We run guest dives from expedition ships and need a small submarine that travels and turns as freely as a dolphin watcher would like.
Wanted: a three-seat, battery-powered submersible, built by us and carried aboard.

1. People: one pilot and two guests, 350 kg in all with their kit. Both guests see ahead, upward and down past their feet.
2. Depth: 300 m in sea water, with the cabin at surface pressure. Windows to ASME PVHO-1; outside electrics to IP68 at that depth.
3. Drive: 130 kW installed, on 350 V DC to suit the ships' chargers. It must hover, rise and sink upright, turn on the spot, and climb or dive at 45 degrees.
4. Endurance: an 8-hour dive, then 96 hours of emergency life support for three.
5. Safety: it surfaces by itself if the pilot stops responding, and the crew can bring it up without electric power.
6. Storage bay: 7.2 m long, 3.5 m wide, 2.7 m high, hatch shut.
7. Mass: 9,000 kg in air.
8. Lifting: our bridle has two 12-tonne shackles (35 mm pins, 51 mm jaws), with legs within 5 degrees of vertical. Allow twice the static load.
9. Boarding: hatch rim at least 350 mm above calm water; it opens from either side.
10. Repair: scraped or cracked outer surfaces are exchanged on board with hand tools.
11. Volume and cost: three boats a year. Works cost under €1.9 million each, and under €150,000 for all tooling.
12. Making: we are a boat and subsea builder with machining, fabrication, plastics, composites, printing and assembly shops. Foundries, forges, moulders, rubber and glass firms, acrylic casters and subsea equipment houses supply us.

The designer's answer:

**What the depth and the view decide**

At 300 m the sea presses with 1025 × 9.81 × 300 = 3.02 MPa. The guests' view asks for a large transparent sphere, and the mass limit asks for a small one, because a submarine must weigh what it displaces. One sphere for all three people would be about 2.5 m across. It displaces 8.2 m³, or 8.4 t of sea water, before any drive or battery is added. That uses up nearly all of the 9 t.

So I put the guests side by side in a 2,050 mm acrylic sphere (4.5 m³) and the pilot behind them in a steel barrel 1,350 mm across. The hatch then goes into steel, and the acrylic has a single opening. A steel hull with portholes would be cheaper, but it can't show guests the water above and below them.

The acrylic is 100 mm thick: 3.02 × 1025 / (2 × 100) = 15.5 MPa. The barrel is 19.05 mm of S355: 3.02 × 675 / 19.05 = 107 MPa in hoop, a third of yield. A thick collar makes up for the hatch hole.

The sphere shrinks by about 3 mm in radius at depth, so nothing rigid may touch it. Its conical edge slides on a thin gasket, and a bolted ring holds it through a soft rubber strip. Floor, ballast and armrests hang from that ring, 20 mm or more clear of the acrylic. The two big steel rings are cast near to shape, and only their sealing and joint faces are ground. Forty-eight M12 screws hold the clamp, and 14 M16 screws join bow to hull.

**The hatch**

The sea pushes the lid shut with π × 0.287² × 3.02 MPa = 0.78 MN, so the dogs only have to squeeze the O-ring. Three arms turn under ramped lugs, with a handwheel on each side. The trunk's bore is 533 mm, but the lugs narrow it to a 452 mm circle. I accept that for a simple lock, and a large guest will notice it.

The deck beside the hatch slopes at about 25 degrees, too steep for wet shoes. So a level step, 180 mm wide and painted with grit, lies on each side. It is cut from the ribs' 15.88 mm plate and rests on ears of the second and third ribs, which stand up through slots in the flank panel, so the skin carries nobody. Twice the weight of a 100 kg guest at mid-span gives 1,962 N × 0.771 m / 4 = 378 N m, or 50 MPa. A grab handle stands on the step's inner edge, by the hatch. The step goes on after the skin, and its four screws come out first when a flank is exchanged.

**Moving it**

One large stern propeller gives no turning moment at rest. Four smaller ones, 1,640 mm apart across and 920 mm apart in height, steer and pitch the boat by unequal thrust. Each has 25 kW at 1,200 rpm, which is 25,000 / (2π × 20) = 199 N m against a 200 N m motor. Direct drive saves a gearbox and its seals. At the 300 N m peak the shaft's 35 mm propeller seat, taken as 30 mm round to allow for the keyway, sees 57 MPa in shear.

The ideal thrust without a duct is (2 × 1025 × 0.246 × 25,000²)^⅓ = 6.8 kN, which even one 7208 bearing, rated at about 36 kN, carries for (36 / 6.8)³ × 10⁶ / (60 × 1,200) = 2,060 hours at full power. Each 560 mm propeller runs about 4 mm clear inside a cast aluminium duct. Two 15 kW thrusters in near-vertical tunnels give lift and hover. The total is 4 × 25 + 2 × 15 = 130 kW. All six thrusters are oil-filled, with a diaphragm that keeps the oil just above sea pressure, so the housings needn't resist 30 bar.

A foil behind each duct steers in the jet. I limit its lift to 2 kN for the sake of the nylon stub and the pylon. Even if the lift moved back to mid-chord, 130 mm behind the stock, that would ask 260 N m of a 300 N m servo.

For trim, a steel weight of 0.45 × 0.48 × 0.203 m × 7,850 = 344 kg slides 805 mm each way. At 45 degrees it pulls about 2.1 kN in water, or 2.4 kN with friction. A Tr40x7 screw needs roughly 10 N m for that, and the motor gives 15. The screw's lead angle is 3.5 degrees, so the weight stays put without power.

**Keeping it level**

The cabin lifts the bow and the drives sink the stern. That costs me 2.39 m³ of closed-cell foam aft and heavy steel forward. Lead would be more compact, but steel plate comes off the same cutting table as the rest, with no moulds and no lead handling, which suits the cost aim. Only under the guests' floor does their view overrule that. This levelling is what breaks the mass target. A 63-litre tank with a pump takes up small differences, and loose weights make a light crew up to 350 kg.

**Frame and skin**

Seven ribs of 15.88 mm aluminium plate, tied by box tubes, carry everything outside the hull. The same plates in steel would weigh nearly three times as much. Aluminium next to steel in sea water needs paint and zinc anodes, and gets both.

At three boats a year the tooling limit rules out matched dies. Laminate would suit the shapes, but every panel of every boat would be laid by hand. I choose ASA sheet, thermoformed over one routed tool per panel, 7 mm on the flanks and 6 mm on the other outer panels. Undercuts are out, so the belt's side leans 2.6 degrees. ASA grows about four times as much as aluminium, so its screws pass through 20 mm rubber spacers. The 1 mm seams still close after less than 10 K of warming, and then the panels push on each other. A 2,210 mm flank outgrows the frame by about 1.6 mm per 10 K, so wider seams must be worked out for the hottest deck, and then need a hot-deck test.

Pods, lamp housings and small fairings are printed in nylon, which needs no tools. Diving tanks are rotomoulded HDPE. Foils and ducts are cast A356, and propellers bronze.

**Energy, air and the way up**

Six bought 10.3 kWh modules give 61.8 kWh, in three oil-filled boxes of two in series. Over 8 hours that is 7.7 kW on average.

The crew can blow the diving tanks by two hand valves, and free a 221 kg drop weight with a hand pump. A watchdog opens the blow valves if its button isn't pressed, and shuts them after an hour, with the drives left off. By then the bottles are long empty: even at the surface, two 2 mm orifices at 11 bar drain one in about a quarter of an hour. Held open for 96 hours, the four 4 W valves would take 1.54 kWh from the emergency battery. Two 50-litre bottles at 200 bar fill about 0.5 m³ of the 0.9 m³ of tank at 300 m. The hand valves draw on one bottle only, so they give half of that. The air expands on the way up, and the dropped weight adds some 190 kg of lift.

Twelve M16 ports in one plate in the hull's rear head take every pipe and cable. Only 24 V enters the cabin, and each pipe has a stop valve inside. Outside, the cables run through aligned holes in the ribs.

**Building and opening it**

The lower frame is welded first, then the finished hull goes in, and the upper ribs are welded over it. The hull therefore never comes out without cutting. The rear cabin and the hatch follow, then the furnished bow is bolted on, then come trim gear, batteries, bottles, tanks, foam, tunnel thrusters, skin and stern thrusters. The bottles and their racks come out before the side batteries can. The lower stern cap must be cut off to withdraw the trim weight.

**Check against the brief**

- People: met, with three seats and 350 kg.
- View: ahead and upward met, as the sphere is uncovered from 198 mm behind its centre forward. Downward it is only partly met: steel ballast lies under most of the clear footrest, so guests look down in front of their feet and not straight below. The chin has only its middle tongue ahead of it, because prongs on either side would stand straight below the guests' feet; its blunt ends there cost some drag. Lead, packed further aft under the floor, must replace that steel, and its amount, its casing and its hold on the bolted ring are still to be worked out.
- Level trim with 350 kg aboard is estimated within about a degree with the steel as drawn. It must be worked out again with the lead, then confirmed by inclining.
- 300 m: to be tested. The barrel's stress leaves room, but the acrylic's thickness must still be worked out by PVHO-1's rules for the warmest use, and PVHO-1 approval, IP68 and the pressure test are still ahead.
- Drive: 130 kW at 350 V met; hovering and turning to be tested. At 45 degrees the stern drives and trim weight balance the boat only if its centre of gravity lies less than about 0.2 m below its centre of buoyancy; to be tested.
- Sideways motion is weak: the tunnels lean only 5 degrees, so opposed thrust mostly rolls the boat.
- 8 hours: to be tested at 7.7 kW.
- 96 hours: three 20-litre bottles hold 12,000 litres of oxygen, and at 25 litres an hour each, three people need 7,800 for the dive and the 96 hours. Oxygen is met with all bottles. If the main circuit fails, the single reserve bottle lasts 53 hours: missed. A second reserve bottle is needed: 8,000 / 75 = 107 hours. The rack is full, so the bottle's place, and the foam that it displaces, must be worked out. Absorbent is missed too: the 7,800 litres become about 12 kg of carbon dioxide, which takes about 12 / 0.25 = 48 kg of soda lime at its usual uptake, and the whole scrubber weighs 14. The spare, at least 34 kg, needs some 40 litres of dry room, to be confirmed by its maker's figures, and the rear cabin must be laid out again to give it. The emergency battery holds 2.88 kWh. The scrubber takes 1.15 and the blow valves 0.02, which leaves 2.88 − 1.15 − 0.02 = 1.71 kWh, or about 28 hours of the 60 W radio, enough only for calls at intervals. A battery of half the size would leave under 5 hours. The life of absorbent and battery is still to be tested.
- Surfacing by itself and without power: provided for, to be tested.
- Bay: met, at 6.50 × 3.10 × 2.42 m.
- Mass: missed. I estimate 10.3 t, to be weighed. The ships' lifting gear must be checked for it. Reaching 9 t means displacing 1.27 m³ less, so a new layout: can the ships lift 10.65 t, crew included?
- Lifting: met for the lugs, which take 105 kN each at twice static load, crew included, at about 110 MPa against a yield of 345. The 35 mm pins fit their 38 mm bores, and the 51 mm jaws their 31.75 mm plates. Their welds and the joints that carry the frame are to be tested with a proof load.
- Hatch rim: about 430 mm estimated, to be tested.
- Opening from either side: met, with a handwheel on each side and a vent that either can work to level the pressure.
- Repair: partly missed. Most panels unscrew, but those at the bow are also bonded to the dome's collar, the tail panels need the flank panels and the thruster pylons off first, the stern and tail caps are sealed on and have to be cut free, and the pods, lamp housings, small fairings and rubbing strips are bonded to the panels. Each of these must come off by itself once its screws are out. How their edges are held at the collar, on the panels, round the pylons and on the tail box without bonding has to be worked out.
- Cost: not costed. Formed skins, printed fairings, steel ballast and catalogue motors serve it. Quotes must still be set against €1.9 million a boat and €150,000 for all forming tools, moulds and patterns, and shop hours against three boats a year.

**Four days of air come first**

The second reserve bottle, the room for absorbent, the lead under the floor, the new panel fastening and the wider seams aren't yet in the model that follows. They, the check of the acrylic's thickness and the ships' answer hold up its release.

design.py (build123d, millimetres) builds the pieces and their assembly, and ends with product, the parts list, where each made piece names the folder of its shop programs. Its other words: bodies: what moves as one, the first standing still; joins: how the copies of a body hold; joints: a tree, each at 0 in the pose drawn; stops: copies that meet at the end of a range; couples: gears, screws, belts and cables; followers: pushed along until they touch; cables: drawn only; order: each copy with the way it comes from, and how far; show: about six seconds of the product at work; yearly: how many are made in a year; spec: the ratings, loads, sizes and flows of such a product; drives: what moves each axis; tools: tool points with their payload; balances: it walks, flies, swims or balances; unit: two parts of one bought reducer or screw; tolerances: datums, sizes and fits that matter, by piece. Part 1 of 6:

FILE: design.py
"""A three-seat battery submersible for 300 m.

The boat's frame has its origin in the centre of the dome, x forward, y to port and z up.
"side" is PORT or STARBOARD, "half" is UPPER or LOWER.
"""
import math
from collections import namedtuple
from functools import cache
from itertools import product as every

from build123d import *


PORT, STARBOARD, UPPER, LOWER = 1, -1, 1, -1
SIDES, HALVES = (PORT, STARBOARD), (UPPER, LOWER)
CORNERS = list(every(SIDES, HALVES))
X, Y, Z = Vector(1, 0, 0), Vector(0, 1, 0), Vector(0, 0, 1)
CENTRE_HEIGHT = 1250
DOME_R, DOME_WALL, DOME_OPENING = 1025, 100, 45  # wall and opening

# ---- Skin. Large double curves are laid out in narrow straight strips
SKIN, FLANK, SEAM, BOND = 6, 7, 1, 0.15  # the flanks are thicker than the other panels
COLLAR_X, CHEEK_X, WAIST_X, STERN_X = -240, -790, -3000, -4450
DECK_Y, THROAT_Y, LAMP_PANEL_Y, SPLIT_Z = 403, 640, 955, 10
STATIONS, STRIPS = range(-135, -4560, -70), 40
# The belt in plan: two arcs that meet at the widest place, and rows (x, half width) beyond them
BEAM_X, HALF_BEAM, BELT_RADII, BELT_ARCS = -1800, 1545, (2760, 4800), (-820, -3450)
BELT = [(-135, 1035), (-260, 1095), (-540, 1235), (-820, 1365), (-1300, 1500), (-3000, 1393), (-3450, 1252), (-3750, 1120), (-3950, 965), (-4150, 745), (-4300, 610), (-4600, 490)]
# Sections (x, crown z, crown y, shoulder y, shoulder z, flank y, flank z, belt edge z)
SECTIONS = {
    UPPER: [(-135, 1045, 370, 740, 840, 965, 520, 85), (-260, 1045, 375, 745, 845, 980, 520, 85), (-820, 1050, 420, 880, 860, 900, 400, 85),
            (-1300, 1050, 430, 880, 900, 930, 380, 105), (-2000, 985, 420, 850, 860, 830, 280, 128), (-3000, 810, 380, 780, 690, 720, 220, 90),
            (-3700, 590, 330, 600, 480, 560, 90, 35), (-4150, 370, 280, 450, 330, 440, 90, 25), (-4600, 160, 230, 340, 160, 380, 90, 25)],
    LOWER: [(-135, -1045, 370, 740, -840, 965, -540, -115), (-260, -1045, 375, 745, -845, 980, -540, -115), (-820, -1065, 600, 880, -1000, 880, -480, -100),
            (-1300, -1050, 700, 930, -1080, 900, -480, -55), (-2000, -1010, 720, 950, -1060, 850, -440, -25), (-3000, -945, 700, 760, -1060, 480, -300, -60),
            (-3700, -895, 620, 560, -1000, 350, -250, -150), (-4150, -850, 490, 450, -930, 390, -330, -200), (-4600, -805, 370, 360, -850, 370, -400, -210)]}
BELT_LEDGE, BELT_CHAMFER, BELT_DRAFT = 70, 50, 2.6
# The ridges that carry the pods (x, height)
RIDGES = {UPPER: [(-135, 0), (-1500, 0), (-2000, 10), (-2500, 35), (-3000, 65), (-3500, 105), (-3680, 110), (-3850, 45), (-4020, 0), (-4600, 0)],
          LOWER: [(-135, 0), (-1400, 0), (-1900, 12), (-2500, 40), (-3000, 95), (-3500, 205), (-3680, 215), (-3850, 90), (-4020, 0), (-4600, 0)]}
RIDGE_WIDTH = 135

# ---- Pods, ducts and foils
TAIL_Z, POD_Y, POD_DZ, POD_SPLAY, POD_WALL = -130, 820, 460, 1.1, 5
POD_BONDS = {UPPER: (0.18, 0.18, 0.18, 0.2), LOWER: (0.18, 0.18, 0.18, 0.22)}  # the glue line under each section
POD = [(-1750, 60), (-1900, 112), (-2100, 146), (-2420, 164), (-3000, 168), (-3470, 161), (-3950, 141), (-4330, 111), (-4420, 96)]
POD_JOINTS, POD_NOSE_X = (-1815, -2407, WAIST_X, -3370, -3880, -4420), -2095
# The rim of each pod's nose: the skin's slope there, and points (x, across the pod) seen square to the skin
POD_RIMS = {UPPER: (42, [(-2420, -111), (-2300, -95), (-2200, -75), (-2120, -48), (-2088, -28), (-2076, -4), (-2088, 20), (-2120, 40), (-2200, 68), (-2300, 90), (-2420, 107)]),
            LOWER: (-29, [(-2420, -146), (-2300, -131), (-2200, -113), (-2050, -77), (-1960, -41), (-1921, -13), (-1909, 15), (-1921, 43), (-1960, 70), (-2050, 103), (-2200, 134),
                          (-2300, 149), (-2420, 163)])}
PYLON_X, PYLON_T, PYLON_CLEAR, EAR_T, POD_RING = (-3390, -3630), 25.4, 15, 19.05, 40
DUCT_X, DUCT_CHORD, DUCT_R, THROAT_R = -4480, 230, 318, 283
TAIL_HALF_HEIGHT, TAIL_Y, TAIL_END_X, TAIL_CAP = 100, 460, -5200, 130

# ---- Lamps, strips, vents and covers in the flanks; points are (x, z) unless they have three numbers
CHEEK_SEAMS = {UPPER: [(-800, 520), (-500, 290), (-230, 140)], LOWER: [(-800, -600), (-500, -355), (-230, -170)]}
LAMP_WELLS = {UPPER: [(-770, 95), (-270, 95), (-585, 295)], LOWER: [(-770, -108), (-270, -108), (-585, -310)]}
WELL_CORNER, WELL_FLOOR, WELL_SLOPE = 18, (-450, 1060), (0.33, 0.35)
BAR_X, BAR_Z, BAR_DEPTH, BAR_NOSE_X = -745, (-75, 62), 40, -200
ROUND_LAMP, ROUND_LAMPS = (110, 60), {UPPER: (-572, 165), LOWER: (-572, -178)}
TWIN_LAMP, TWIN_LAMPS_X, BEZEL, GRILLE_X = (80, 30), (-655, -565), (100, 14), (-500, -485, -470)
PORT_LAMP, PORT_BOSS, PORT_Y = (96, 50), 120, 1112
STRIP = [(-850, -75, 70), (-1300, -28, 90), (-1800, -3, 103), (-2500, 2, 92), (-3000, -12, 55), (-3440, -35, 5)]  # x, lower z, upper z
STRIP_T, STRIP_SINK = 8, 3
BELLY = [(-780, 690), (-1080, 835), (-1600, 863), (-2530, 660), (-2800, 330)]  # x, y
BELLY_RIM = -835
VENT_D, DECK_VENTS, BELLY_VENTS = 50, [(-1700, 760), (-1200, 740)], [(-1485, 815), (-1090, 785)]  # x, y
TUNNEL_AT, TUNNEL_CANT, TUNNEL_R = (-1915, 1175, -110), 5, 146
HATCH_X, HATCH_DECK_X, HATCH_CUT_R, HINGE_CUT = -1180, -1720, 328, (-1630, 130)
EYE_WELL_X, SERVICE_X, STRAP_X, STRAP_T = -1570, -2000, (-2976, -3060), 4
COWL_R, COLLAR_WIDTH = 1040, 42

# ---- Frame
PLATE, RIB_SPLIT_Z, RIB_MAX_Y = 15.88, 40, 1240
RIBS = (-690, -848.74, -1620, -2300, -2950, -3650, -4400)
WEB_Y, WEB_X, WEB_TOP = 346, (-560, -2995), -900
KEEL_Y = WEB_Y + PLATE
DROP_X = (-1640, -2280)
# The skin is screwed to the ribs' edges through rubber spacers: for each rib, the strips of the skin that have a screw
MOUNT_D, MOUNT_H, MOUNT_THREAD, MOUNT_SQUEEZE = 25, 20, (6, 16.5), 0.5  # the thread: from and to, under the spacer's rim
MOUNTS = {UPPER: [(6, 12, 18, 24, 31, 34), (6, 12, 22, 33), (4, 8, 12, 18, 24, 30, 35), (3, 9, 12, 18, 24, 30, 35), (6, 12, 19, 26, 34), (6, 13, 21, 27, 37), (8, 22, 32, 37)],
          LOWER: [(9, 13, 18, 22, 26, 31, 34), (4, 9, 14, 21, 27, 33), (3, 8, 14, 23, 28, 32, 35), (3, 8, 13, 21, 26, 31, 35), (3, 8, 14, 23, 30, 35), (4, 14, 24, 30, 37), (6, 22, 36)]}
DECK_BEAMS, BEAM_MOUNTS, SERVICE_Z, FILL_Y = (-1760, -1960, -2040), (2, 8), 915, {"Air": 70, "Oxygen": 150}
RIB_FORE, RIB_AFT = [x + PLATE / 2 for x in RIBS], [x - PLATE / 2 for x in RIBS]
RIB_BORES, BOW_RIB_Y = (774, 690, 675.5), 1060
CABLEWAY, LAMP_WAY, SENSOR_WAY = (700, -40, 110), (980, -130, 90), (0, -330, 40)  # y, z, diameter
RIB_HOLES = [[LAMP_WAY], [LAMP_WAY, (1140, -60, 110), (0, -880, 130)], [LAMP_WAY, (680, -640, 240), (0, -850, 170), (400, 830, 60)],
             [CABLEWAY, (0, -150, 280), (400, -190, 280), (600, -700, 280), (0, 330, 380), (0, 720, 170), (980, 190, 160), (0, -810, 220), (780, -330, 240), (640, 540, 180)],
             [CABLEWAY, (0, -170, 320), (400, -190, 300), (520, -560, 190), (1060, -50, 100), (740, 250, 220), (520, 480, 180), (770, -300, 160)],
             [CABLEWAY, (0, -170, 320), (400, -170, 260), (500, 200, 150), (680, -260, 170)], [(0, -130, 150), (220, -130, 130), SENSOR_WAY]]
KEEL_TUBE, KEEL_TUBE_AT = (50.8, 101.6, 6.35), (320, -669)  # width, height, wall; y, z
TUBE, BELT_TUBE_AT, GUSSET = (50.8, 50.8, 6.35), (POD_Y + PYLON_T / 2 + PLATE + 25.4, TAIL_Z), 80
# Two eyes on the steel hull, over the centre of gravity, take a bridle with 12 t shackles
LIFT_Y, LIFTING_EYE, LUG_T = 250, (-1490, 1000, 38, 110), 31.75  # x, z, bore, outside
SADDLE, SADDLE_BOLTS = (350, 925, 25.4), list(every((185, 315), (780, 895)))  # half width, top, thickness; y, z
# The steps beside the hatch lie on ears of the second and the third rib, which stand up through the skin
STEP_X, STEP_Y, STEP_Z, STEP_EARS, STEP_EAR_FOOT = (-1650, -820), (415, 595), 1000, [(425, 465), (545, 585)], 800
HANDLE, HANDLE_Y = (25, 300, 75), 435  # the bar's diameter, the distance of its feet, height
SPINES = {"Bow": (0, (450, -450), 820), "Waist": (2, (LIFT_Y, -LIFT_Y), 840), "Aft": (4, (345, -345), 485), "Tail": (5, (0,), 130)}  # rib in front, y, z
BRACE, FLOOD_HOLE = ((820, -205), (400, -600)), 12  # y and z of the diagonals on the third and the fourth rib
ANODES_AT, COOLER_AT = [(450, -430), (-450, -430)], (-600, 250)
DECK_Z, DECK_T, DECK_HALVES = -400, 12.7, (622, 320)
BRACKET_X, BRACKET_HALF, BRACKET_ARM = -3385, 160, -26
PYLON_SCREWS, PYLON_DOWELS = list(every((-3425, -3510, -3595), (65, 125))), [(-3467, 95), (-3553, 95)]
SPIDER_R, TAIL_T = 170, 12.7
PYLON = [(-3385, 30), (-3635, 30), (-3635, 410, 20), (-3790, 335), (None, 340), (None, 393), (-3830, 393), (-3800, 405, 10), (-3800, 515, 10), (-3830, 527), (None, 527), (None, 580),
         (-3600, 580), (-3385, 500)]

# ---- Pressure hull, in a frame whose z runs aft from the dome's centre but for the bolted ring
SEAT_RING, SEAT_LAND, SEAT_Z, CLAMP_R, CLAMP_T = (595, 770), 636, (612, 790), 599, 25.4
RING_BOLT_R, RING_BOLTS, CLAMP_HOLE_R, CLAMP_HOLES, TIE_HOLES = 623, 48, 652, (-30, -15, 0, 15, 30), (36, 40)
CLAMP_GAP, CLAMP_SQUEEZE, CLAMP_BEVEL = 20, 3, 48  # the dome's radius shrinks by 3.3 at 300 m, and by 5.5 with creep and cold
DOME_CORD, SEAT_GASKET, GRINDING_STOCK = 10, 1.5, 0.33
FLANGE_R, FLANGE_T, FLANGE_SEAL, FLANGE_CORD, SPACER_T, HULL_BOLT_R = 640, 50.8, 690, 10, 7.94, 738
HULL_R, HULL_T, HULL_END, HEAD_DEPTH, HEAD_FLATS = 675, 19.05, 1700, 360, (130, 20)
PENETRATOR, PORT_R = (240, 50), 75
# What passes the hull, round the penetrator; each pipe has a union outside and a stop valve in the cabin
PORTS = {"signals": "Connector", "oxygen": "Hull union", "reserve oxygen": "Hull union", "radio": "Connector", "air in": "Hull union", "air out": "Hull union",
         "power": "Connector", "coolant out": "Hull union", "coolant back": "Hull union", "latch oil": "Hull union", "watchdog": "Connector", "depth": "Depth sensor"}
TRUNK, TRUNK_Z, COAMING_R, COAMING_T = (558.8, 12.7), (790, 1040), 310, 31.4
TRUNK_COLLAR, COLLAR_Z = (609.6, 38.1), 570
LID_Z, LID_RIM, LID_RISE, LID_WALL, LID_SEAL, LID_CORD, LID_GLAND = TRUNK_Z[1] + COAMING_T, 32, 76, 20, 287, 8, (11, 6.4)
HINGE_AT, HINGE_R, HINGE_HALF, HATCH_OPEN = (-370, 1132), 35, 70, 95
SPINDLE, DOG_Z, DOG_T, DOG_WIDTH, DOG_R, LUG_R, WHEEL_R, WHEEL_T, WHEEL_HUB = 25, 990, 25.4, 50, 248, 226, 170, 9.53, (50.8, 40)
SPINDLE_LEAD_IN = (4, 20)  # length and degrees, for the spindle's O-ring after ISO 3601-2
PLUG_WELDS = (6.6, 11)  # in a handwheel's middle: diameter, and radius of the pair
LUG_REACH, LUG_RAMP, DOGS_OPEN, STOP_T = 13, (1.7, 4), 60, 12.7  # degrees; rise and degrees; degrees
DETENT_R, DETENT_BALL, DETENT_DIP, VENT_AT = 238, 8, 1.5, (0, 130)

# ---- Thrusters, in a frame whose z runs from the housing's wet face toward the propeller
Thruster = namedtuple("Thruster", "name tube bore length stack rotor bar rotor_seat thrust tail taper flange neck seat key hub screw sleeve seal spinner")
STERN = Thruster("Stern", 203.2, 177.8, 340, 240, 110, 47.625, 42, (40, 80, 18), (25, 52, 15), ((88, 118), (75, 178), (60.28, 178), (60.28, 236)),
                 241.3, 127, 35, (10, 8, 80), (120, 100), 6, 48, (65, 10), (62, 12))
TUNNEL = Thruster("Tunnel", 127, 107.95, 210, 140, 66, 31.75, 28, (25, 52, 15), (20, 47, 14), ((53, 30), (36, 70)),
                  152.4, 101.6, 22, (6, 6, 45), (72, 56), 5, 30, (47, 8), (24, 8))
STERN_AT_X, COVER_T, SPIGOT, STACK_Z, NECK, PORT_DEPTH, RETAINER_T = -4302, 14, 12, -42, 70, 44, 6.35
POWER_PLUG, BLADDER_STROKE = (30, 40, 40), 28  # thread, diameter, height
RESOLVER = (37, 22, 9.5, 16)
# Blades: rows (radius, chord, thickness, skew), then diameter and pitch
BLADES, BLADE_EDGE = 5, 2.6
STERN_BLADE = [(45, 84, 22, 0), (100, 135, 17, 2), (160, 180, 13, 8), (220, 200, 9, 18), (285, 160, 5, 32)], 560, 330
TUNNEL_BLADE = [(27, 46, 13, 0), (55, 72, 10, 1), (85, 94, 8, 4), (115, 104, 6, 9), (146, 84, 4, 16)], 286, 200
DUCT_OUTSIDE = [(304, 0), (310, 8), (314.5, 25), (317, 48), (DUCT_R, 70), (316, 100), (311, 140), (296, DUCT_CHORD)]
DUCT_INSIDE = [(298, 0), (292, 8), (287.5, 22), (284, 48), (THROAT_R, 70), (286, 150), (291, DUCT_CHORD)]
HUB_RING, STRUTS, STRUT_T = (152.4, 50, 15.875), 4, 12.7  # diameter, length, wall
LOCK_WASHERS, LOCK_WASHER_T = {12: (13, 19.5), 8: (8.7, 13.5)}, 2.5
# Foils, in a frame whose z runs out along the stock from the jet's axis and whose x runs forward
STOCK_X, STOCK_D, FOIL_SPAN, FOIL_T, FOIL_NOSE, FOIL_TAILS, FOIL_PINS, FOIL_SWING = -4970, 31.75, (-365, 305), 50, 180, (-400, -480), (-250, 190), 25
WINGLET_Z, WINGLET_SCREWS = 310, list(every((440, 390), (-25, 25)))
CHOCK_D = 50  # the outer bush is set in resin, in line with the stock
WINGLET = [(480, 45, 12), (450, 70, 19), (390, 95, 26), (250, 125, 34), (0, 135, 40), (-230, 92, 29), (-430, 30, 13), (-505, 6, 6)]  # x, half width, thickness
FACET_Z = (TAIL_Y - POD_Y - POD_DZ) * math.sqrt(0.5)
SERVO, SERVO_FOOT, BUSH, STUB_SCREWS = (110, 150), (170, 110, 12), (40, 22), (125, 187.5)  # the screws: from the stock, and their grip

# ---- Trim weight and drop weight
TRIM_X, TRIM_STROKE, SLAB, SLAB_Z, SCREW_Z, LEAD = -3358, 805, (450, 480, 101.6), -765, -490, 7
RAIL, RAIL_Y, SLIDE, SLIDE_SCREWS = (76.2, 12.7), 262, (420, 48, 76.2), list(every((-150, 150), (-25, 25)))
RAIL_Z = KEEL_TUBE_AT[1] + KEEL_TUBE[1] / 2
END_SCREWS, BUFFERS_AT, SENSOR_AT = list(every((-110, 110), (-520, -420))), [(-120, -590), (120, -590)], (0, -605)
BUFFER, SWITCH_PROUD, SCREW_FLOAT = (50, 20), 11, 1.2
DROP, DROP_Z, LATCH_Z, LATCH_D, LATCH_STROKE = (620, 596, 76.2), -1005, -860, 25, 25
LATCH_X, GUIDE_Y, GUIDE = sum(DROP_X) / 2, 180, (22, 14)  # the guides' holes and the height of their cones

# ---- Batteries, bottles, tanks and drive boxes
BATTERIES = [(-2625, 315), (-2625, -315), (-3300, 0)]
BOX, BOX_WALL, BOX_BASE, BOX_RIM, BOX_LID, STACK = (590, 550, 400), 4.76, (620, 610, 6.35), (620, 580, 12.7), 12.7, (560, 255, 385)
AIR, AIR_AT, OXYGEN, OXYGEN_AT = (229, 1450), [(-2490, 225), (-2760, 225)], (171, 1000), [(-2430, 455), (-2625, 455), (-2820, 455)]
BOTTLES = {"Air": (AIR, AIR_AT), "Oxygen": (OXYGEN, OXYGEN_AT)}
RACK_Y, RACK_Z, RACK_T, RACK_FLANGE, RACK_LINER = 260, (85, 570), 4.76, 60, (6, 3)  # the liners: under the edge, and their lips
INVERTER, INVERTERS_AT = (90, 230, 150), [(160, 220), (-160, 220), (440, 220), (-440, 220), (160, 440), (-160, 440)]
JUNCTION, JUNCTION_Z = (150, 480, 190), 305
TANK_AT, TANK, TANK_END_T = (-2120, 640), (323.85, 12.7, 900), 31.75
DIVING_TANK = {UPPER: [(705, -50), (1290, -50), (1275, 95), (1135, 210), (950, 430), (770, 650), (560, 830), (340, 905), (330, 625), (520, 480), (650, 270), (692, 100)],
               LOWER: [(380, -965), (560, -965), (720, -860), (840, -715), (1065, -360), (1065, -230), (660, -230), (560, -410), (380, -590)]}
TANK_WALL, TANK_DRAFT, TANK_BOSS, TANK_PAD = 8, 7, (60, 25), (6, 0.5)  # the pads: thickness and squeeze
TANK_BOSSES, FLOOD_ROWS = {UPPER: [(930, 200), (560, 660)], LOWER: [(880, -400), (500, -860)]}, {UPPER: (950, 1040), LOWER: (470,)}
VALVE_BOSS, VENT_PORT, BLOW_PORT = (60, 32), {UPPER: (6, 0.6, 120), LOWER: (5, 0.73, 120)}, {UPPER: (0, 0.8, 120), LOWER: (5, 0.2, 120)}  # edge, share of it, x
REEL_Z, REEL_R = 680, 88

# ---- Floats and fixed ballast
FLOAT_GAPS, FLOAT_SLOT = (28, 18), 28  # from the skin at the ribs and between them; from the centre line
WING_Y, WING_Z, LEG_Y, LEG_X = BELT_TUBE_AT[0] + 31, TAIL_Z - 32, KEEL_Y + 3, -4150
BESIDE_TRIM = [(85, DECK_Z - 16), (85, -550), (LEG_Y, -550), (LEG_Y, -1200), (1600, -1200)]
# The rib in front of each float, and the part (y, z) of the bay that it fills
FLOATS = {"Side": (3, [*BESIDE_TRIM, (1600, 30), (WING_Y, 30), (WING_Y, WING_Z), (650, WING_Z), (650, DECK_Z - 16)]),
          "Top": (3, [(-900, 580), (900, 580), (900, 1200), (-900, 1200)]),
          "Quarter": (4, [*BESIDE_TRIM, (1600, 1200), (WING_Y, 1200), (WING_Y, WING_Z), (340, WING_Z), (340, DECK_Z - 16)]),
          "Stern": (5, [*BESIDE_TRIM, (1600, 1200), (FLOAT_SLOT, 1200), (FLOAT_SLOT, DECK_Z - 16)]),
          "Keel": (4, [(-340, -1200), (340, -1200), (340, SLAB_Z - 6), (-340, SLAB_Z - 6)])}
SEAT_BLOCK = ((-185, 155), 152.4)  # x, thickness
CAP_LENGTHS = {UPPER: 480, LOWER: 560}
CHIN_SLAB, CHIN_SLAB_BOLTS = ((-785, 250), 412, 152.4), list(every((-600, -750), (-1150, -1085)))  # x, half width, thickness; x, z
SLAB_SHIM, SLAB_NOTCH = 3, (-680, 200)  # the notch: x and half width
BALLAST, BALLAST_LIMIT = [(591, 76.2, 195), (490, 76.2, 490), (345, 76.2, 345), (255, 31.75, 255)], 545  # radius, thickness, front; all 25 clear of the acrylic
TIE_Y, TIE_FOOT_T, TIE_FOOT, TIE = 546, 25.4, [(478, -372), (478, -488), (560, -392), (560, -335)], [(-330, 0), (20, 0), (20, 20)]

# ---- Chin, skids and deck fittings
CHIN_X, CHIN_HALF, CHIN_Z, CHIN_T, CHINE, CHIN_DECK, CHIN_SLOT = (-800, 300), 480, -1205, 4.76, (60, 55), (-190, -1030), (123, -1078, 294, 30)
CHIN_EDGE, CHIN_SCREWS = [(-190, -940), (0, -1005), (300, -1012)], (-610, -750)
TONGUE = [(300, 148, -1205, -1030), (560, 110, -1140, -1025), (720, 75, -1080, -1000), (895, 70, -1064, -980)]  # x, half width, z, z
TONGUE_SCREWS = list(every((-95, 95), (-1150, -1070)))
SKID, SKID_AT, SKID_SLOPE, SKID_JOINTS = (100, 125), (-958, -CENTRE_HEIGHT - 3.4), 4.6, (145, -250, -1750, -2010)
SKID_SCREWS = ((-10, -190), (-370, -790, -1210, -1630), (-1800, -1900))
SKID_GROOVE, GROOVE_ENDS = (PLATE + 0.5, 45), (40, -1940)  # the web's edge stands in it
SKID_HOLES, SKID_HOLE_Z, SKID_SEAM = (-620, -650, -680, -1560), 62, 30  # in its sides; a second seam, beyond each joint
# Rows (x, inner y, outer y, top). The nose meets the deck steeply, so that it has no feather edge
FAIRING = [(-490, 335, 373, 972), (-510, 335, 375, 999), (-620, 335, 385, 1050), (-780, 335, 396, 1090), (-900, 335, 400, 1105), (-1030, 335, 400, 1105),
           (-1060, 335, 396, 1070), (-1075, 335, 390, 1010)]
SIDE_LIGHT, SIDE_LIGHT_AT, BEACON, BEACON_AT = (40, 20), (-990, 1045), (130, 70), (-2480, 480)
BUOY = [(-2680, 150, 880), (-2740, 250, 935), (-2820, 300, 955), (-2900, 300, 945), (-2965, 250, 900), (-3000, 160, 820)]  # x, half width, top

# ---- Cabin
FLOOR_Z, FLOOR_T, CABIN_T, CLAMP_X = -590, 7.94, 12.7, CLAMP_T - SEAT_Z[0]
FLOOR = [(CLAMP_X + CABIN_T, 340), (-350, 560), (230, 560)]
FOOTREST, FOOTREST_Z, FOOTREST_T, FOOTREST_SCREWS = (200, 380, 560), FLOOR_Z - CABIN_T - BALLAST[0][1], 20, list(every((255, 290), (-200, 200)))
SEATS, SEAT_HALF, SEAT_T, SEAT_SCREWS = [(-65, 330, FLOOR_Z), (-65, -330, FLOOR_Z), (-1160, 0, -540)], 207, 3.04, list(every((272, -257), (-150, 150)))
SEAT_BASE = [(-280, 0), (-235, 0), (-235, 200), (200, 250), (250, 190), (250, 0), (295, 0)]
SEAT_BACK, HEAD_HALF, SPEAKER = [(-237, 206), (-425, 840), (-470, 1030)], 100, (110, 85)
HARNESS_BUCKLE, HARNESS_ANCHORS = 190, [(585, 75), (585, -75), (62, 92), (62, -92), (62, 0)]
SEAT_SIDE = [(250, 0), (250, 205), (195, 285, 40), (-120, 330, 120), (-310, 700, 60), (-394, 730), (-238, 204), (-235, 0)]
ARM, ARM_AT, ARM_END_X, NOZZLE_Z = (50.8, 76.2, 3.18), (645, -75), 330, 330
TABLET, TABLET_LEAN, SCREEN, SCREEN_X = (200, 130, 12), 30, (290, 190, 18), 170
CONSOLE = [(-190, 0), (-190, 250), (-120, 310), (110, 340), (180, 270), (180, 0)]
SHELF_Y, SHELF_Z, REAR_X = 330, -150, (-860, -1690)
# Units on the shelves: x, y, and sizes along x, y and z
SHELF_UNITS = {"Scrubber": (-1500, 470, (280, 220, 300)), "Main controller": (-1215, 470, (180, 200, 90)), "Backup controller": (-975, 470, (180, 200, 90)),
               "Air conditioner": (-1520, -470, (260, 220, 280)), "Emergency battery": (-1255, -450, (160, 220, 455))}
FLOOR_UNITS = {"Radio": (-1570, 130, (180, 200, 110)), "Breathing sets": (-1570, -130, (180, 200, 190))}
CASE_AT, STICK_AT, EXTINGUISHER_AT, PUMP_AT = (-1050, -480), (-910, -400), (-1000, 272), (-1000, -272)
BUTTONS = {"Stop button": (-40, 0), "Dead-man button": (0, 0), "Buoy switch": (40, 0)}
CASE, CASE_WALL, GLAND_Z, BOARD, BOARD_Z, BOARD_PLUGS = (130, 100, 60), 4, 36, (90, 70, 1.6), 12, [(x, 26) for x in (-30, -17, -4, 12)]
CABIN_WAY_Z, ARM_WAY_X, ARM_AIR_X, AIR_HOSE = 50, -520, -470, 25  # where the cables and the air enter seats, console and armrests


# ======================================================================================================
# Drawing aids
# ======================================================================================================
Bore = namedtuple("Bore", "at along d depth kind sink", defaults=("plain", 0))  # kind: plain, faced (flat-bottomed), tapped or reamed
PITCH = {3: 0.5, 4: 0.7, 5: 0.8, 6: 1, 8: 1.25, 10: 1.5, 12: 1.75, 16: 2, 18: 1, 30: 2}  # M18 and M30 are fine threads
CLEAR = {3: 3.4, 4: 4.5, 5: 5.5, 6: 6.6, 8: 9, 10: 11, 12: 13.5, 16: 17.5}
FAR, POINT = 6000, 0.6  # POINT: the slope of a 118 degree drill point


def noted(builder, **notes):
    """The finished piece, with the sketches and lists that the workshop needs to make it."""
    piece = builder.part
    piece.notes = notes
    return piece


def mirrored(piece):
    """The starboard twin of a port piece."""
    def flip(thing):
        if isinstance(thing, Vector):
            return Vector(thing.X, -thing.Y, thing.Z)
        if isinstance(thing, Bore):
            return thing._replace(at=flip(Vector(thing.at)), along=flip(Vector(thing.along)))
        if isinstance(thing, list):
            return [flip(one) for one in thing]
        return thing.mirror(Plane.XZ) if isinstance(thing, (Face, Solid, Compound)) else thing

    with BuildPart() as part:
        add(piece.mirror(Plane.XZ), clean=False)
    return noted(part, **{key: flip(value) for key, value in piece.notes.items()})


def facing(at, along):
    """The place whose z axis points along the given way."""
    return Plane(origin=at, z_dir=along).location


def outline(points, plane=Plane.XY):
    """A face through points (u, v); a third number rounds that corner."""
    face = Face(Wire.make_polygon([p[:2] for p in points]))
    for u, v, radius in [p for p in points if len(p) > 2]:
        face = face.fillet_2d(radius, [min(face.vertices(), key=lambda corner: math.dist((corner.X, corner.Y), (u, v)))])
    return plane * (face if face.normal_at().Z > 0 else -face)


def chamfered(points):
    """The points (r, z) of a profile; a third number breaks that corner."""
    result = []
    for before, point, after in zip(points[-1:] + points, points, points[1:] + points[:1]):
        result += [bezier([point, other], point[2] / math.dist(point[:2], other[:2])) for other in (before, after)] if len(point) > 2 else [point]
    return result


def shrunk(polygon, inset):
    """An anticlockwise polygon with all its edges moved inward."""
    points = [Vector(*p) for p in polygon]
    inward = [Z.cross(b - a).normalized() for a, b in zip(points, points[1:] + points[:1])]
    return [p + (a + b) * (inset / (1 + a.dot(b))) for p, a, b in zip(points, inward[-1:] + inward, inward)]


def spun(profile, arc=360):
    """The solid of a profile (r, z) turned about z."""
    return Solid.revolve(outline(chamfered(profile), Plane.XZ), arc, Axis.Z)


def ruled(rows):
    """The solid through closed rows of points."""
    return Solid.make_loft([Wire.make_polygon(row) for row in rows], ruled=True)


def block(xs, ys, zs):
    return Solid.make_box(*(abs(b - a) for a, b in (xs, ys, zs)), Plane((min(xs), min(ys), min(zs))))


def rod(at, along, d, length):
    return Solid.make_cylinder(d / 2, length, Plane(origin=at, z_dir=along))


def drill(bores):
    """Takes the bores out of the piece that is being built. A thread is drawn at its major diameter, and its core hole runs three pitches on."""
    tools = []
    for bore in bores:
        r, depth, lead = bore.d / 2, bore.depth, 1 if bore.sink else 2
        wall = [(bore.sink / 2 + lead, -lead), (r, bore.sink / 2 - r)] if bore.sink else [(r, -lead)]
        if bore.kind == "tapped":
            wall += [(r, depth), (r - PITCH[bore.d] / 2, depth)]
            r, depth = r - PITCH[bore.d] / 2, depth + 3 * PITCH[bore.d]
        tools.append(facing(bore.at, bore.along) * spun([(0, -lead), *wall, (r, depth), (0, depth + POINT * r * (bore.kind != "faced"))]))
    if tools:
        add(tools, mode=Mode.SUBTRACT)


def circle_of(radius, count, start=0):
    return [polar(radius, start + 360 * k / count) for k in range(count)]


def between(rows, x):
    """The values at x on smooth curves through the rows that never overshoot them."""
    rows = sorted(rows)
    k = max(0, min(len(rows) - 2, sum(row[0] <= x for row in rows) - 1))

    def slope(i, c):
        p, q = [(rows[j + 1][c] - rows[j][c]) / (rows[j + 1][0] - rows[j][0]) for j in (max(i - 1, 0), min(i, len(rows) - 2))]
        return 2 * p * q / (p + q) if p * q > 0 else 0

    a, b = rows[k], rows[k + 1]
    h = b[0] - a[0]
    t = (x - a[0]) / h
    return [(1 + 2 * t) * (1 - t) ** 2 * a[c] + t * (1 - t) ** 2 * h * slope(k, c) + t * t * (3 - 2 * t) * b[c] + t * t * (t - 1) * h * slope(k + 1, c) for c in range(1, len(a))]


def bezier(points, t):
    while len(points) > 1:
        points = [(a[0] + (b[0] - a[0]) * t, a[1] + (b[1] - a[1]) * t) for a, b in zip(points, points[1:])]
    return points[0]


def steps(first, last, count):
    return [first + (last - first) * k / count for k in range(count + 1)]


def polar(radius, degrees):
    return radius * math.cos(math.radians(degrees)), radius * math.sin(math.radians(degrees))


def belt_width(x):
    if BELT_ARCS[1] <= x <= BELT_ARCS[0]:
        radius = BELT_RADII[1 if x < BEAM_X else 0]
        return HALF_BEAM - radius + math.sqrt(radius ** 2 - (x - BEAM_X) ** 2)
    return between(BELT, x)[0]


@cache
def quarter(x, half):
    """The skin's section (y, z) from the centre line to just past the split in the belt."""
    width, (crown, y1, y2, z2, y3, z3, edge), (ridge,) = belt_width(x), between(SECTIONS[half], x), between(RIDGES[half], x)
    ledge = min(BELT_LEDGE, 20 + (belt_width(max(x, BEAM_X)) - BELT[0][1]) / 4)
    flank = [bezier([(0, crown), (y1, crown), (y2, z2), (y3, z3), (width - ledge, edge + half * BELT_CHAMFER)], t) for t in steps(0, 1, STRIPS)]
    flank = [(y, z + half * ridge * math.exp(-((y - POD_Y) / RIDGE_WIDTH) ** 2)) for y, z in flank]
    lean = math.tan(math.radians(BELT_DRAFT))
    face = width - abs(edge - SPLIT_Z) * lean
    belt = [bezier([flank[-1], (face - 27 * lean, edge + half * 27), (face + 10 * lean, edge - half * 10)], 1 - t ** 1.15) for t in steps(1, 0, 9)[1:]]
    return flank + belt + [(width + 30 * lean, SPLIT_Z - half * 30)]


def height(x, y, half):
    """z of the skin above or below the point (x, y)."""
    section = quarter(x, half)
    (y0, z0), (y1, z1) = next(pair for pair in zip(section, section[1:]) if pair[1][0] >= abs(y))
    return z0 + (z1 - z0) * (abs(y) - y0) / (y1 - y0)


def offset_rows(rows, depth, outward):
    """Rows of points on a surface, moved in by depth. The first and the last row stay in their planes."""
    def strip_normal(i, j):
        return (rows[i + 1][j + 1] - rows[i][j]).cross(rows[i + 1][j] - rows[i][j + 1]).normalized()

    normals = {(i, j): strip_normal(i, j) for i in range(len(rows) - 1) for j in range(len(rows[0]) - 1)}
    sign = math.copysign(1, sum(n.dot(outward) for n in normals.values()))

    def moved(i, j):
        near = [normals[key] for key in every((i - 1, i), (j - 1, j)) if key in normals]
        mean = sum(near, Vector()) / len(near)
        if i in (0, len(rows) - 1):
            mean = Vector(0, mean.Y, mean.Z)
        return rows[i][j] - mean * (sign * depth / mean.length ** 2)

    return [[moved(i, j) for j in range(len(row))] for i, row in enumerate(rows)]


def skin_rows(xs, ys, half):
    """Points on the skin that cover the given x and y with a margin; half 0 runs over the belt from below."""
    stations = [x for x in STATIONS if min(xs) - 105 < x < max(xs) + 105] if max(xs) < COLLAR_X - 70 else [x for x in STATIONS if min(xs) - 105 < x]
    if half == 0:
        sections = [quarter(x, LOWER)[:-1] + [(belt_width(x), SPLIT_Z)] + quarter(x, UPPER)[-2::-1] for x in stations]
    else:
        sections = [[(-y, z) for y, z in quarter(x, half)[:0:-1]] + quarter(x, half) for x in stations]
    inside = [j for j in range(len(sections[0])) if any(min(ys) - 15 < section[j][0] < max(ys) + 15 for section in sections)]
    return [[Vector(x, *point) for point in section[max(inside[0] - 1, 0):inside[-1] + 2]] for x, section in zip(stations, sections)]


def under_skin(xs, ys, half, depth):
    """The room inside the skin, from depth below its outer face."""
    outward = Z * half if half else Y
    rows = offset_rows(skin_rows(xs, ys, half), depth, outward)
    floor = min(p.dot(outward) for row in rows for p in row) - 400
    return ruled([row + [p + outward * (floor - p.dot(outward)) for p in (row[-1], row[0])] for row in rows])


def on_skin(x, strip, half):
    """A point on the port skin and the outward normal there; strip counts from the centre line."""
    aft = next(s for s in STATIONS if s <= x)
    fore, j = aft - STATIONS.step, int(strip)
    a, b, c, d = [Vector(s, *quarter(s, half)[k]) for s in (aft, fore) for k in (j, j + 1)]
    t, u = (x - aft) / (fore - aft), strip - j
    inner, outer = a + (c - a) * t, b + (d - b) * t
    return inner + (outer - inner) * u, (c - a + (d - b - c + a) * u).cross(outer - inner).normalized() * half


def strip_at(x, y, half):
    return next(j for j, (wide, _) in enumerate(quarter(x, half)) if wide > y) - 0.5


def mount_place(x, strip, half):
    """Foot and axis of a skin mount that stands on the rib at x."""
    rise = SKIN + MOUNT_H - MOUNT_SQUEEZE
    point, normal = on_skin(x, strip + 0.5, half)
    for _ in range(3):
        point, normal = on_skin(x + normal.X * (rise + sum(MOUNT_THREAD) / 2), strip + 0.5, half)
    return point - normal * rise, normal


def to_side(point, side):
    return Vector(point.X, side * point.Y, point.Z)


Mount = namedtuple("Mount", "rib half foot axis head")
SKIN_MOUNTS = [Mount(x, half, to_side(foot, side), to_side(axis, side), to_side(foot + axis * (SKIN + MOUNT_H - MOUNT_SQUEEZE), side))
               for half in HALVES for x, strips in [*zip(RIBS, MOUNTS[half]), *((x, BEAM_MOUNTS) for x in DECK_BEAMS if half == UPPER)]
               for strip in strips for foot, axis in [mount_place(x, strip, half)] for side in SIDES]


def clearance(points, along, size, depth, sunk=False):
    """Clearance holes after ISO 273; countersinks after ISO 10642."""
    return [Bore(Vector(at), along, CLEAR[size], depth + 1, sink=2.24 * size + 0.2 if sunk else 0) for at in points]


def tapped(points, along, size, depth):
    return [Bore(Vector(at), along, size, depth, "tapped") for at in points]


def drilled(points, along, d, depth):
    return [Bore(Vector(at), along, d, depth) for at in points]


def recessed(points, along, size, depth, recess):
    """Countersunk clearance holes whose heads lie at the points, at the floor of a drilled recess."""
    return drilled([at - along * recess for at in points], along, 2.5 * size + 1, recess) + clearance(points, along, size, depth, sunk=True)


def spot_seat(at, along, rim, reach):
    """A drill point's cone, on which a round foot of diameter rim stands square in a sloping face."""
    return Bore(at - along * reach, along, rim + 3, reach - 1.5 * POINT)


def ring_of(radius, count, z, start=0):
    return [Vector(*at, z) for at in circle_of(radius, count, start)]


def across(x):
    """The plane at x: u is y, v is z, and the thickness runs forward."""
    return Plane(origin=(x, 0, 0), x_dir=Y, z_dir=X)


def lengthwise(y):
    """The plane at y: u is x, v is z, and the thickness runs to starboard."""
    return Plane(origin=(0, y, 0), x_dir=X, z_dir=-Y)


def both_sides(points):
    """The port half of an outline (y, z), closed by its mirror image."""
    return list(points) + [(-y, *rest) for y, *rest in points[::-1] if y]


def span(us, vs, radius=0):
    """A rectangle between two values of u and two of v."""
    return outline([(u, v, *[radius] * (radius > 0)) for u, v in zip((*us, *us[::-1]), (vs[0], vs[0], vs[1], vs[1]))])


def plate(blank, t, plane=Plane.XY, bores=()):
    """A piece cut from sheet or plate, and drilled."""
    face = blank.sketch.face() if isinstance(blank, BuildSketch) else blank
    with BuildPart() as part:
        extrude(plane * face, t, dir=plane.z_dir)
        drill(bores)
    return noted(part, blank=face, t=t, plane=plane, bores=list(bores))


def folded(section, t, radius, plane, length, waste=(), bores=()):
    """A piece bent from sheet. section runs along one face in the plane, with the metal to its left; the bends run along the plane's z."""
    points = [Vector(*p) for p in section]
    lefts = [Z.cross(b - a).normalized() for a, b in zip(points, points[1:])]
    turns = [0] + [math.copysign(1, a.cross(b).Z) for a, b in zip(lefts, lefts[1:])] + [0]
    other = [p + (a + b) * (t / (1 + a.dot(b))) for p, a, b in zip(points, lefts[:1] + lefts, lefts + lefts[-1:])]
    near, far = [[(p.X, p.Y, *[radius + t * (turn == outer)] * (turn != 0)) for p, turn in zip(row, turns)] for row, outer in ((points, 1), (other, -1))]
    with BuildPart() as part:
        extrude(outline(near + far[::-1], plane), length, dir=plane.z_dir)
        if waste:
            add(list(waste), mode=Mode.SUBTRACT)
        blank = part.part
        drill(bores)
    return noted(part, section=points, t=t, radius=radius, plane=plane, blank=blank, bores=list(bores))


def sawn(section, length, bores=(), mitre=0):
    """A length of stock along z. section is ("box", w, h, wall), ("rect", w, h), ("tube", d, wall), ("round", d) or ("polygon", points). mitre: of both ends."""
    kind, *sizes = section
    spare = sizes[0] * bool(mitre) if kind == "box" else 0
    with BuildPart() as part:
        with BuildSketch(Plane.XY.offset(-spare)):
            if kind == "box":
                w, h, wall = sizes
                RectangleRounded(w, h, 2 * wall)
                RectangleRounded(w - 2 * wall, h - 2 * wall, wall, mode=Mode.SUBTRACT)
            elif kind == "rect":
                Rectangle(*sizes)
            elif kind == "polygon":
                add(outline(*sizes))
            else:
                Circle(sizes[0] / 2)
                if kind == "tube":
                    Circle(sizes[0] / 2 - sizes[1], mode=Mode.SUBTRACT)
        extrude(amount=length + 2 * spare)
        for z, keep in ((0, Keep.TOP), (length, Keep.BOTTOM)) * bool(mitre):
            split(bisect_by=Plane((0, 0, z), z_dir=Z - X * math.tan(math.radians(mitre))), keep=keep)
        drill(bores)
    return noted(part, section=section, length=length, mitre=mitre, bores=list(bores))


def flooded(tube, length, zs=None, mitre=0):
    """A box tube of the frame, drilled through top and bottom so that it floods and drains."""
    zs = zs or (length / 4, 3 * length / 4)
    return sawn(("box", *tube), length, drilled([(0, tube[1] / 2, z) for z in zs], -Y, FLOOD_HOLE, tube[1] + 1), mitre)


Groove = namedtuple("Groove", "z width root")
Keyway = namedtuple("Keyway", "z length width floor")


def key_shape(z, length, width, floor, rise):
    """A parallel key after DIN 6885 A, or its seat, on the +x side of a shaft along z."""
    with BuildPart() as part:
        with BuildSketch(Plane((floor, 0, z), x_dir=Z, z_dir=X)):
            SlotOverall(length, width)
        extrude(amount=rise)
    return part.part


def turned(profile, grooves=(), keyways=(), bores=()):
    """A piece turned about z from its profile (r, z), with outside grooves, keyways and holes."""
    with BuildPart() as part:
        add(spun(profile))
        for z, width, root in grooves:
            add(spun([(root, z), (root + 6, z), (root + 6, z + width), (root, z + width)]), mode=Mode.SUBTRACT)
        for keyway in keyways:
            add(key_shape(*keyway, 20), mode=Mode.SUBTRACT)
        drill(bores)
    return noted(part, profile=chamfered(profile), grooves=list(grooves), keyways=list(keyways), bores=list(bores))


def shaped(*solids, waste=(), bores=(), **notes):
    """A cast, printed or bought piece: its solids joined, the waste taken out, and its holes drilled."""
    with BuildPart() as part:
        add(list(solids))
        if waste:
            add(list(waste), mode=Mode.SUBTRACT)
        blank = part.part
        drill(bores)
    return noted(part, blank=blank, bores=list(bores), **notes)


def prism(face, way):
    return Solid.extrude(face, way)


def band(inside, outside, z, width):
    """A plain ring between two diameters."""
    return spun([(inside / 2, z), (outside / 2, z), (outside / 2, z + width), (inside / 2, z + width)])


def cord(radius, d, z=0):
    """An endless rubber cord, as a twelve-sided section"""
    return spun([(radius + r, z + dz) for r, dz in circle_of(d / 2, 12, 15)])


def pad(xs, ys, zs, radius):
    """A block with all its edges rounded."""
    solid = block(xs, ys, zs)
    return solid.fillet(radius, solid.edges())


# ======================================================================================================
# ======================================================================================================
def covers(face, point, pull):
    return face.is_inside(point - pull * point.dot(pull))


def panel(rows, pull, xs, ys, zs=(-FAR, FAR), waste=(), bores=(), wall=SKIN):
    """A formed shell, trimmed square to xs, ys and zs, with the waste routed out and a countersunk hole over each mount."""
    inner, waste = offset_rows(rows, wall, pull), list(waste)
    xs, ys, zs = [(min(pair) + SEAM / 2, max(pair) - SEAM / 2) for pair in (xs, ys, zs)]
    mounts = [m for m in SKIN_MOUNTS if all(low < v < high for v, (low, high) in zip(m.head, (xs, ys, zs))) and not any(covers(face, m.head, pull) for face in waste)]
    bores = [Bore(m.head, -m.axis, CLEAR[6], wall + 3, sink=13.6) for m in mounts] + list(bores)
    with BuildPart() as part:
        add(ruled([a + b[::-1] for a, b in zip(rows, inner)]), clean=False)
        add(block(xs, ys, zs), mode=Mode.INTERSECT, clean=False)
        for face in waste:
            extrude(face, FAR, dir=pull, mode=Mode.SUBTRACT, clean=False)
        drill(bores)
    return noted(part, rows=rows, wall=wall, pull=pull, waste=waste, bores=bores)


def top_panel(xs, ys, half, rim=SPLIT_Z, **cuts):
    """A panel that is drawn from above or from below."""
    return panel(skin_rows(xs, ys, half), Z * half, xs, ys, (rim, half * FAR), **cuts)


def vent_places(vents, half):
    return [on_skin(x, strip_at(x, y, half), half) for x, y in vents]


def vent_bores(vents, half):
    return [Bore(point + normal * 4, -normal, VENT_D, SKIN + 14) for point, normal in vent_places(vents, half)]


def beacon_place():
    """On the port flank; z points out."""
    (point, normal), = vent_places([BEACON_AT], UPPER)
    return Plane(point, z_dir=normal)


def tunnel_place(side):
    """z runs up the tunnel from the spider plate."""
    return Pos(to_side(Vector(TUNNEL_AT), side)) * Rot(side * TUNNEL_CANT, 0, 0)


def tunnel_mouth(half):
    """Seen from above: where the tunnel's bore meets the skin."""
    def hit(u, v):
        z = 0
        for _ in range(12):
            point = (tunnel_place(PORT) * Pos(u, v, z)).position
            z += height(point.X, point.Y, half) - half * FLANK - point.Z
        return point.X, point.Y

    return outline([hit(u, v) for u, v in circle_of(TUNNEL_R, 48)])


def belly_outline(grow):
    """Seen from below: the belly cover, or the rest of the flank."""
    edge = [(x, y + grow, *([30] if 0 < k < len(BELLY) - 1 else [])) for k, (x, y) in enumerate(BELLY)]
    y = 0 if grow > 0 else HALF_BEAM
    return outline([(COLLAR_X, edge[0][1]), *edge, (edge[-1][0], 100), (WAIST_X, 100), (WAIST_X, y), (COLLAR_X, y)])


def pylon_slot(half):
    """A chain of holes under the pod, for the pylon and the motor's cable."""
    return [Bore(Vector(x, POD_Y, height(x, POD_Y, half) + half * 30), -Z * half, 50, 70) for x in [PYLON_X[0] + 40, *steps(*PYLON_X, 6)]]


@cache
def make_upper_flank_port():
    bores = vent_bores(DECK_VENTS, UPPER) + drilled([beacon_place().offset(2).origin], -beacon_place().z_dir, 10, FLANK + 4)
    slots = [span((x - 14, x + 14), (y0 - 5, y1 + 5), 5) for x in RIBS[1:3] for y0, y1 in STEP_EARS]  # for the step's ears
    return top_panel((CHEEK_X, WAIST_X), (DECK_Y, FAR), UPPER, waste=[tunnel_mouth(UPPER), *slots], bores=bores, wall=FLANK)


@cache
def make_lower_flank_port():
    return top_panel((CHEEK_X, WAIST_X), (KEEL_Y, FAR), LOWER, waste=[tunnel_mouth(LOWER), belly_outline(SEAM)], wall=FLANK)


@cache
def make_belly_cover_port():
    return top_panel((CHEEK_X, BELLY[-1][0]), (KEEL_Y, BELLY[2][1] + 20), LOWER, BELLY_RIM, waste=[belly_outline(-SEAM)], bores=vent_bores(BELLY_VENTS, LOWER))


@cache
def make_upper_tail_port():
    return top_panel((WAIST_X, STERN_X), (DECK_Y, FAR), UPPER, bores=pylon_slot(UPPER))


@cache
def make_lower_tail_port():
    return top_panel((WAIST_X, STERN_X), (WEB_Y, FAR), LOWER, bores=pylon_slot(LOWER))


@cache
def make_strap(half, side=PORT):
    """Bonded under a tail panel's leading edge; it is joggled to tuck under the flank, which holds it down"""
    if side == STARBOARD:
        return mirrored(make_strap(half))
    ys = (DECK_Y + 20, 1200)
    fore, aft = [offset_rows(skin_rows(STRAP_X, ys, half), depth, Z * half) for depth in (FLANK + BOND, SKIN + BOND / 2)]
    joggle = [a + (b - a) / 5 for a, b in zip(*aft[1:3])]
    return panel([*fore[:2], joggle, *aft[2:]], Z * half, STRAP_X, ys, wall=STRAP_T)


def make_hatch_deck():
    """Open round the hatch, its hinge and the lifting eyes."""
    with BuildSketch() as opening:
        with Locations((HATCH_X, 0)):
            Circle(HATCH_CUT_R)
        for x, y in (HINGE_CUT, (EYE_WELL_X, HATCH_CUT_R)):
            add(outline([(HATCH_X, -y), (HATCH_X, y), (x, y, 30), (x, -y, 30)]))
    return top_panel((COLLAR_X, HATCH_DECK_X), (-DECK_Y, DECK_Y), UPPER, waste=[opening.face()])


def make_service_cover():
    """Comes off for charging and filling"""
    return top_panel((HATCH_DECK_X, SERVICE_X), (-DECK_Y, DECK_Y), UPPER)


def make_after_deck():
    holes = [Vector(x, 0, height(x, 0, UPPER) + 4) for x in (RIBS[4], BUOY[2][0])]  # for the buoy's bolt and line
    return top_panel((SERVICE_X, STERN_X), (-DECK_Y, DECK_Y), UPPER, bores=drilled(holes, -Z, 12, 16))


def make_fore_keel():
    return top_panel((CHEEK_X, DROP_X[0]), (-WEB_Y, WEB_Y), LOWER)


def make_after_keel():
    return top_panel((DROP_X[1], STERN_X), (-WEB_Y, WEB_Y), LOWER)


@cache
def make_throat_port():
    return top_panel((COLLAR_X, CHEEK_X), (KEEL_Y, THROAT_Y), LOWER)


def beyond_seam(half, way):
    """Seen from the side: all above (way 1) or below (way -1) the seam between cheek and lamp panel."""
    points = [(x, z - way * SEAM) for x, z in CHEEK_SEAMS[half]]
    with BuildSketch(Plane.XZ) as sketch:
        with BuildLine():
            ThreePointArc(*points)
            Polyline(points[-1], (0, points[-1][1]), (0, way * HALF_BEAM), (RIBS[2], way * HALF_BEAM), (RIBS[2], points[0][1]), points[0])
        make_face()
    return sketch.sketch.face()


def cheek(half, y):
    rows = skin_rows((COLLAR_X, CHEEK_X), (y, FAR), half)
    return panel([row[:STRIPS - len(quarter(COLLAR_X, half)) + 2] for row in rows], Y, (COLLAR_X, CHEEK_X), (y, FAR), (CHEEK_SEAMS[half][-1][1], half * FAR), [beyond_seam(half, -half)])


@cache
def make_upper_cheek_port():
    return cheek(UPPER, DECK_Y)


@cache
def make_lower_cheek_port():
    return cheek(LOWER, THROAT_Y)


def well_outline(half):
    return outline([(*corner, WELL_CORNER) for corner in LAMP_WELLS[half]], Plane.XZ)


@cache
def make_lamp_panel_port():
    slot = outline([(0, BAR_Z[0]), (0, BAR_Z[1]), (BAR_X, BAR_Z[1], 10), (BAR_X, BAR_Z[0], 10)], Plane.XZ)
    waste = [*map(well_outline, HALVES), slot, *(beyond_seam(half, half) for half in HALVES)]
    xs, ys = (COLLAR_X, CHEEK_X), (LAMP_PANEL_Y, FAR)
    return panel(skin_rows(xs, ys, 0), Y, xs, ys, waste=waste)


def cap_sizes(half):
    """A stern cap's base, half width, rise and length."""
    base = TAIL_Z + half * TAIL_HALF_HEIGHT
    return base, TAIL_Y - TAIL_HALF_HEIGHT - 12, height(STERN_X, 0, half) - base, CAP_LENGTHS[half]


def stern_cap(half):
    """Closes the body's end down to the tail box."""
    base, wide, rise, length = cap_sizes(half)
    across = [math.copysign(1.02 * abs(math.sin(a)) ** 0.9, a) for a in steps(-1.3, 1.3, 40)]
    rows = [[Vector(STERN_X - t * length, wide * u / across[-1] * 1.02, base + rise * (1 - abs(u / across[-1] * 1.02) ** 5 - 0.4 * t - 0.6 * t * abs(t))) for u in across] for t in steps(-0.1, 1.1, 12)]
    return panel(rows, Z * half, (STERN_X, -FAR), (-FAR, FAR), (base - half * (SEAM / 2 - 0.1), half * FAR))


def make_upper_stern_cap():
    return stern_cap(UPPER)


def make_lower_stern_cap():
    return stern_cap(LOWER)


def arc_points(radius, first, last, count):
    """(r, z) on a sphere, between two angles from the z axis."""
    return [polar(radius, 90 - a) for a in steps(first, last, count)]

def make_cowl():
    """The grey liner behind the dome; z points aft."""
    with BuildPart() as part:
        add(spun(arc_points(COWL_R - SKIN, 46, 79, 11) + arc_points(COWL_R, 79, 46, 11)))
        add(block((-FAR, FAR), (-FAR, FAR), (-COLLAR_X + SEAM / 2, -RIBS[0] - PLATE / 2 - 0.1)), mode=Mode.INTERSECT)
    face = arc_points(COWL_R - SKIN, 46, 79, 11)
    return noted(part, pull=Z, wall=SKIN, plug=spun([(0, face[0][1]), *face, (0, face[-1][1])]))


def make_collar():
    """Rubber profile between the cheeks and the dome, to which the skin's leading edges are bonded; z points forward."""
    back, front = COLLAR_X - SEAM / 2 + 0.1, COLLAR_X + COLLAR_WIDTH
    inner = [math.sqrt((DOME_R - 1) ** 2 - x ** 2) for x in (back, front)]
    outer = height(back, 0, UPPER) + 2
    return spun([(inner[0], back), (outer, back), (outer, front - 20), (outer - 12, front - 4), (inner[1], front)])


def make_upper_flank_starboard():
    return mirrored(make_upper_flank_port())


def make_lower_flank_starboard():
    return mirrored(make_lower_flank_port())


def make_belly_cover_starboard():
    return mirrored(make_belly_cover_port())


def make_upper_tail_starboard():
    return mirrored(make_upper_tail_port())


def make_lower_tail_starboard():
    return mirrored(make_lower_tail_port())


def make_throat_starboard():
    return mirrored(make_throat_port())


def make_upper_cheek_starboard():
    return mirrored(make_upper_cheek_port())


def make_lower_cheek_starboard():
    return mirrored(make_lower_cheek_port())


def make_lamp_panel_starboard():
    return mirrored(make_lamp_panel_port())


# ======================================================================================================
# Frame: a painted weldment of aluminium plate and tube, with zinc anodes against the steel hull
# ======================================================================================================
def hull_point(r, degrees, x):
    """A point at x on a circle about the boat's long axis; the angle runs from port upward."""
    return Vector(x, *polar(r, degrees))


def hull_bolt_points(x):
    """The two places in front of the hatch trunk stay free."""
    return [at for at in (hull_point(HULL_BOLT_R, a, x) for a in steps(11.25, 348.75, 15)) if at.Z < 700]


def rack_points(x):
    return [Vector(x, side * (RACK_Y + RACK_FLANGE - 20), z) for side in SIDES for z in (RACK_Z[0] + 40, RACK_Z[1] - 30)]


def lug_points(x, y, z, size):
    """The four feet of a drive box that hangs on a rib."""
    return [Vector(x, y + dy * (size[1] / 2 - 20), z + dz * (size[2] / 2 + 14)) for dy, dz in CORNERS]
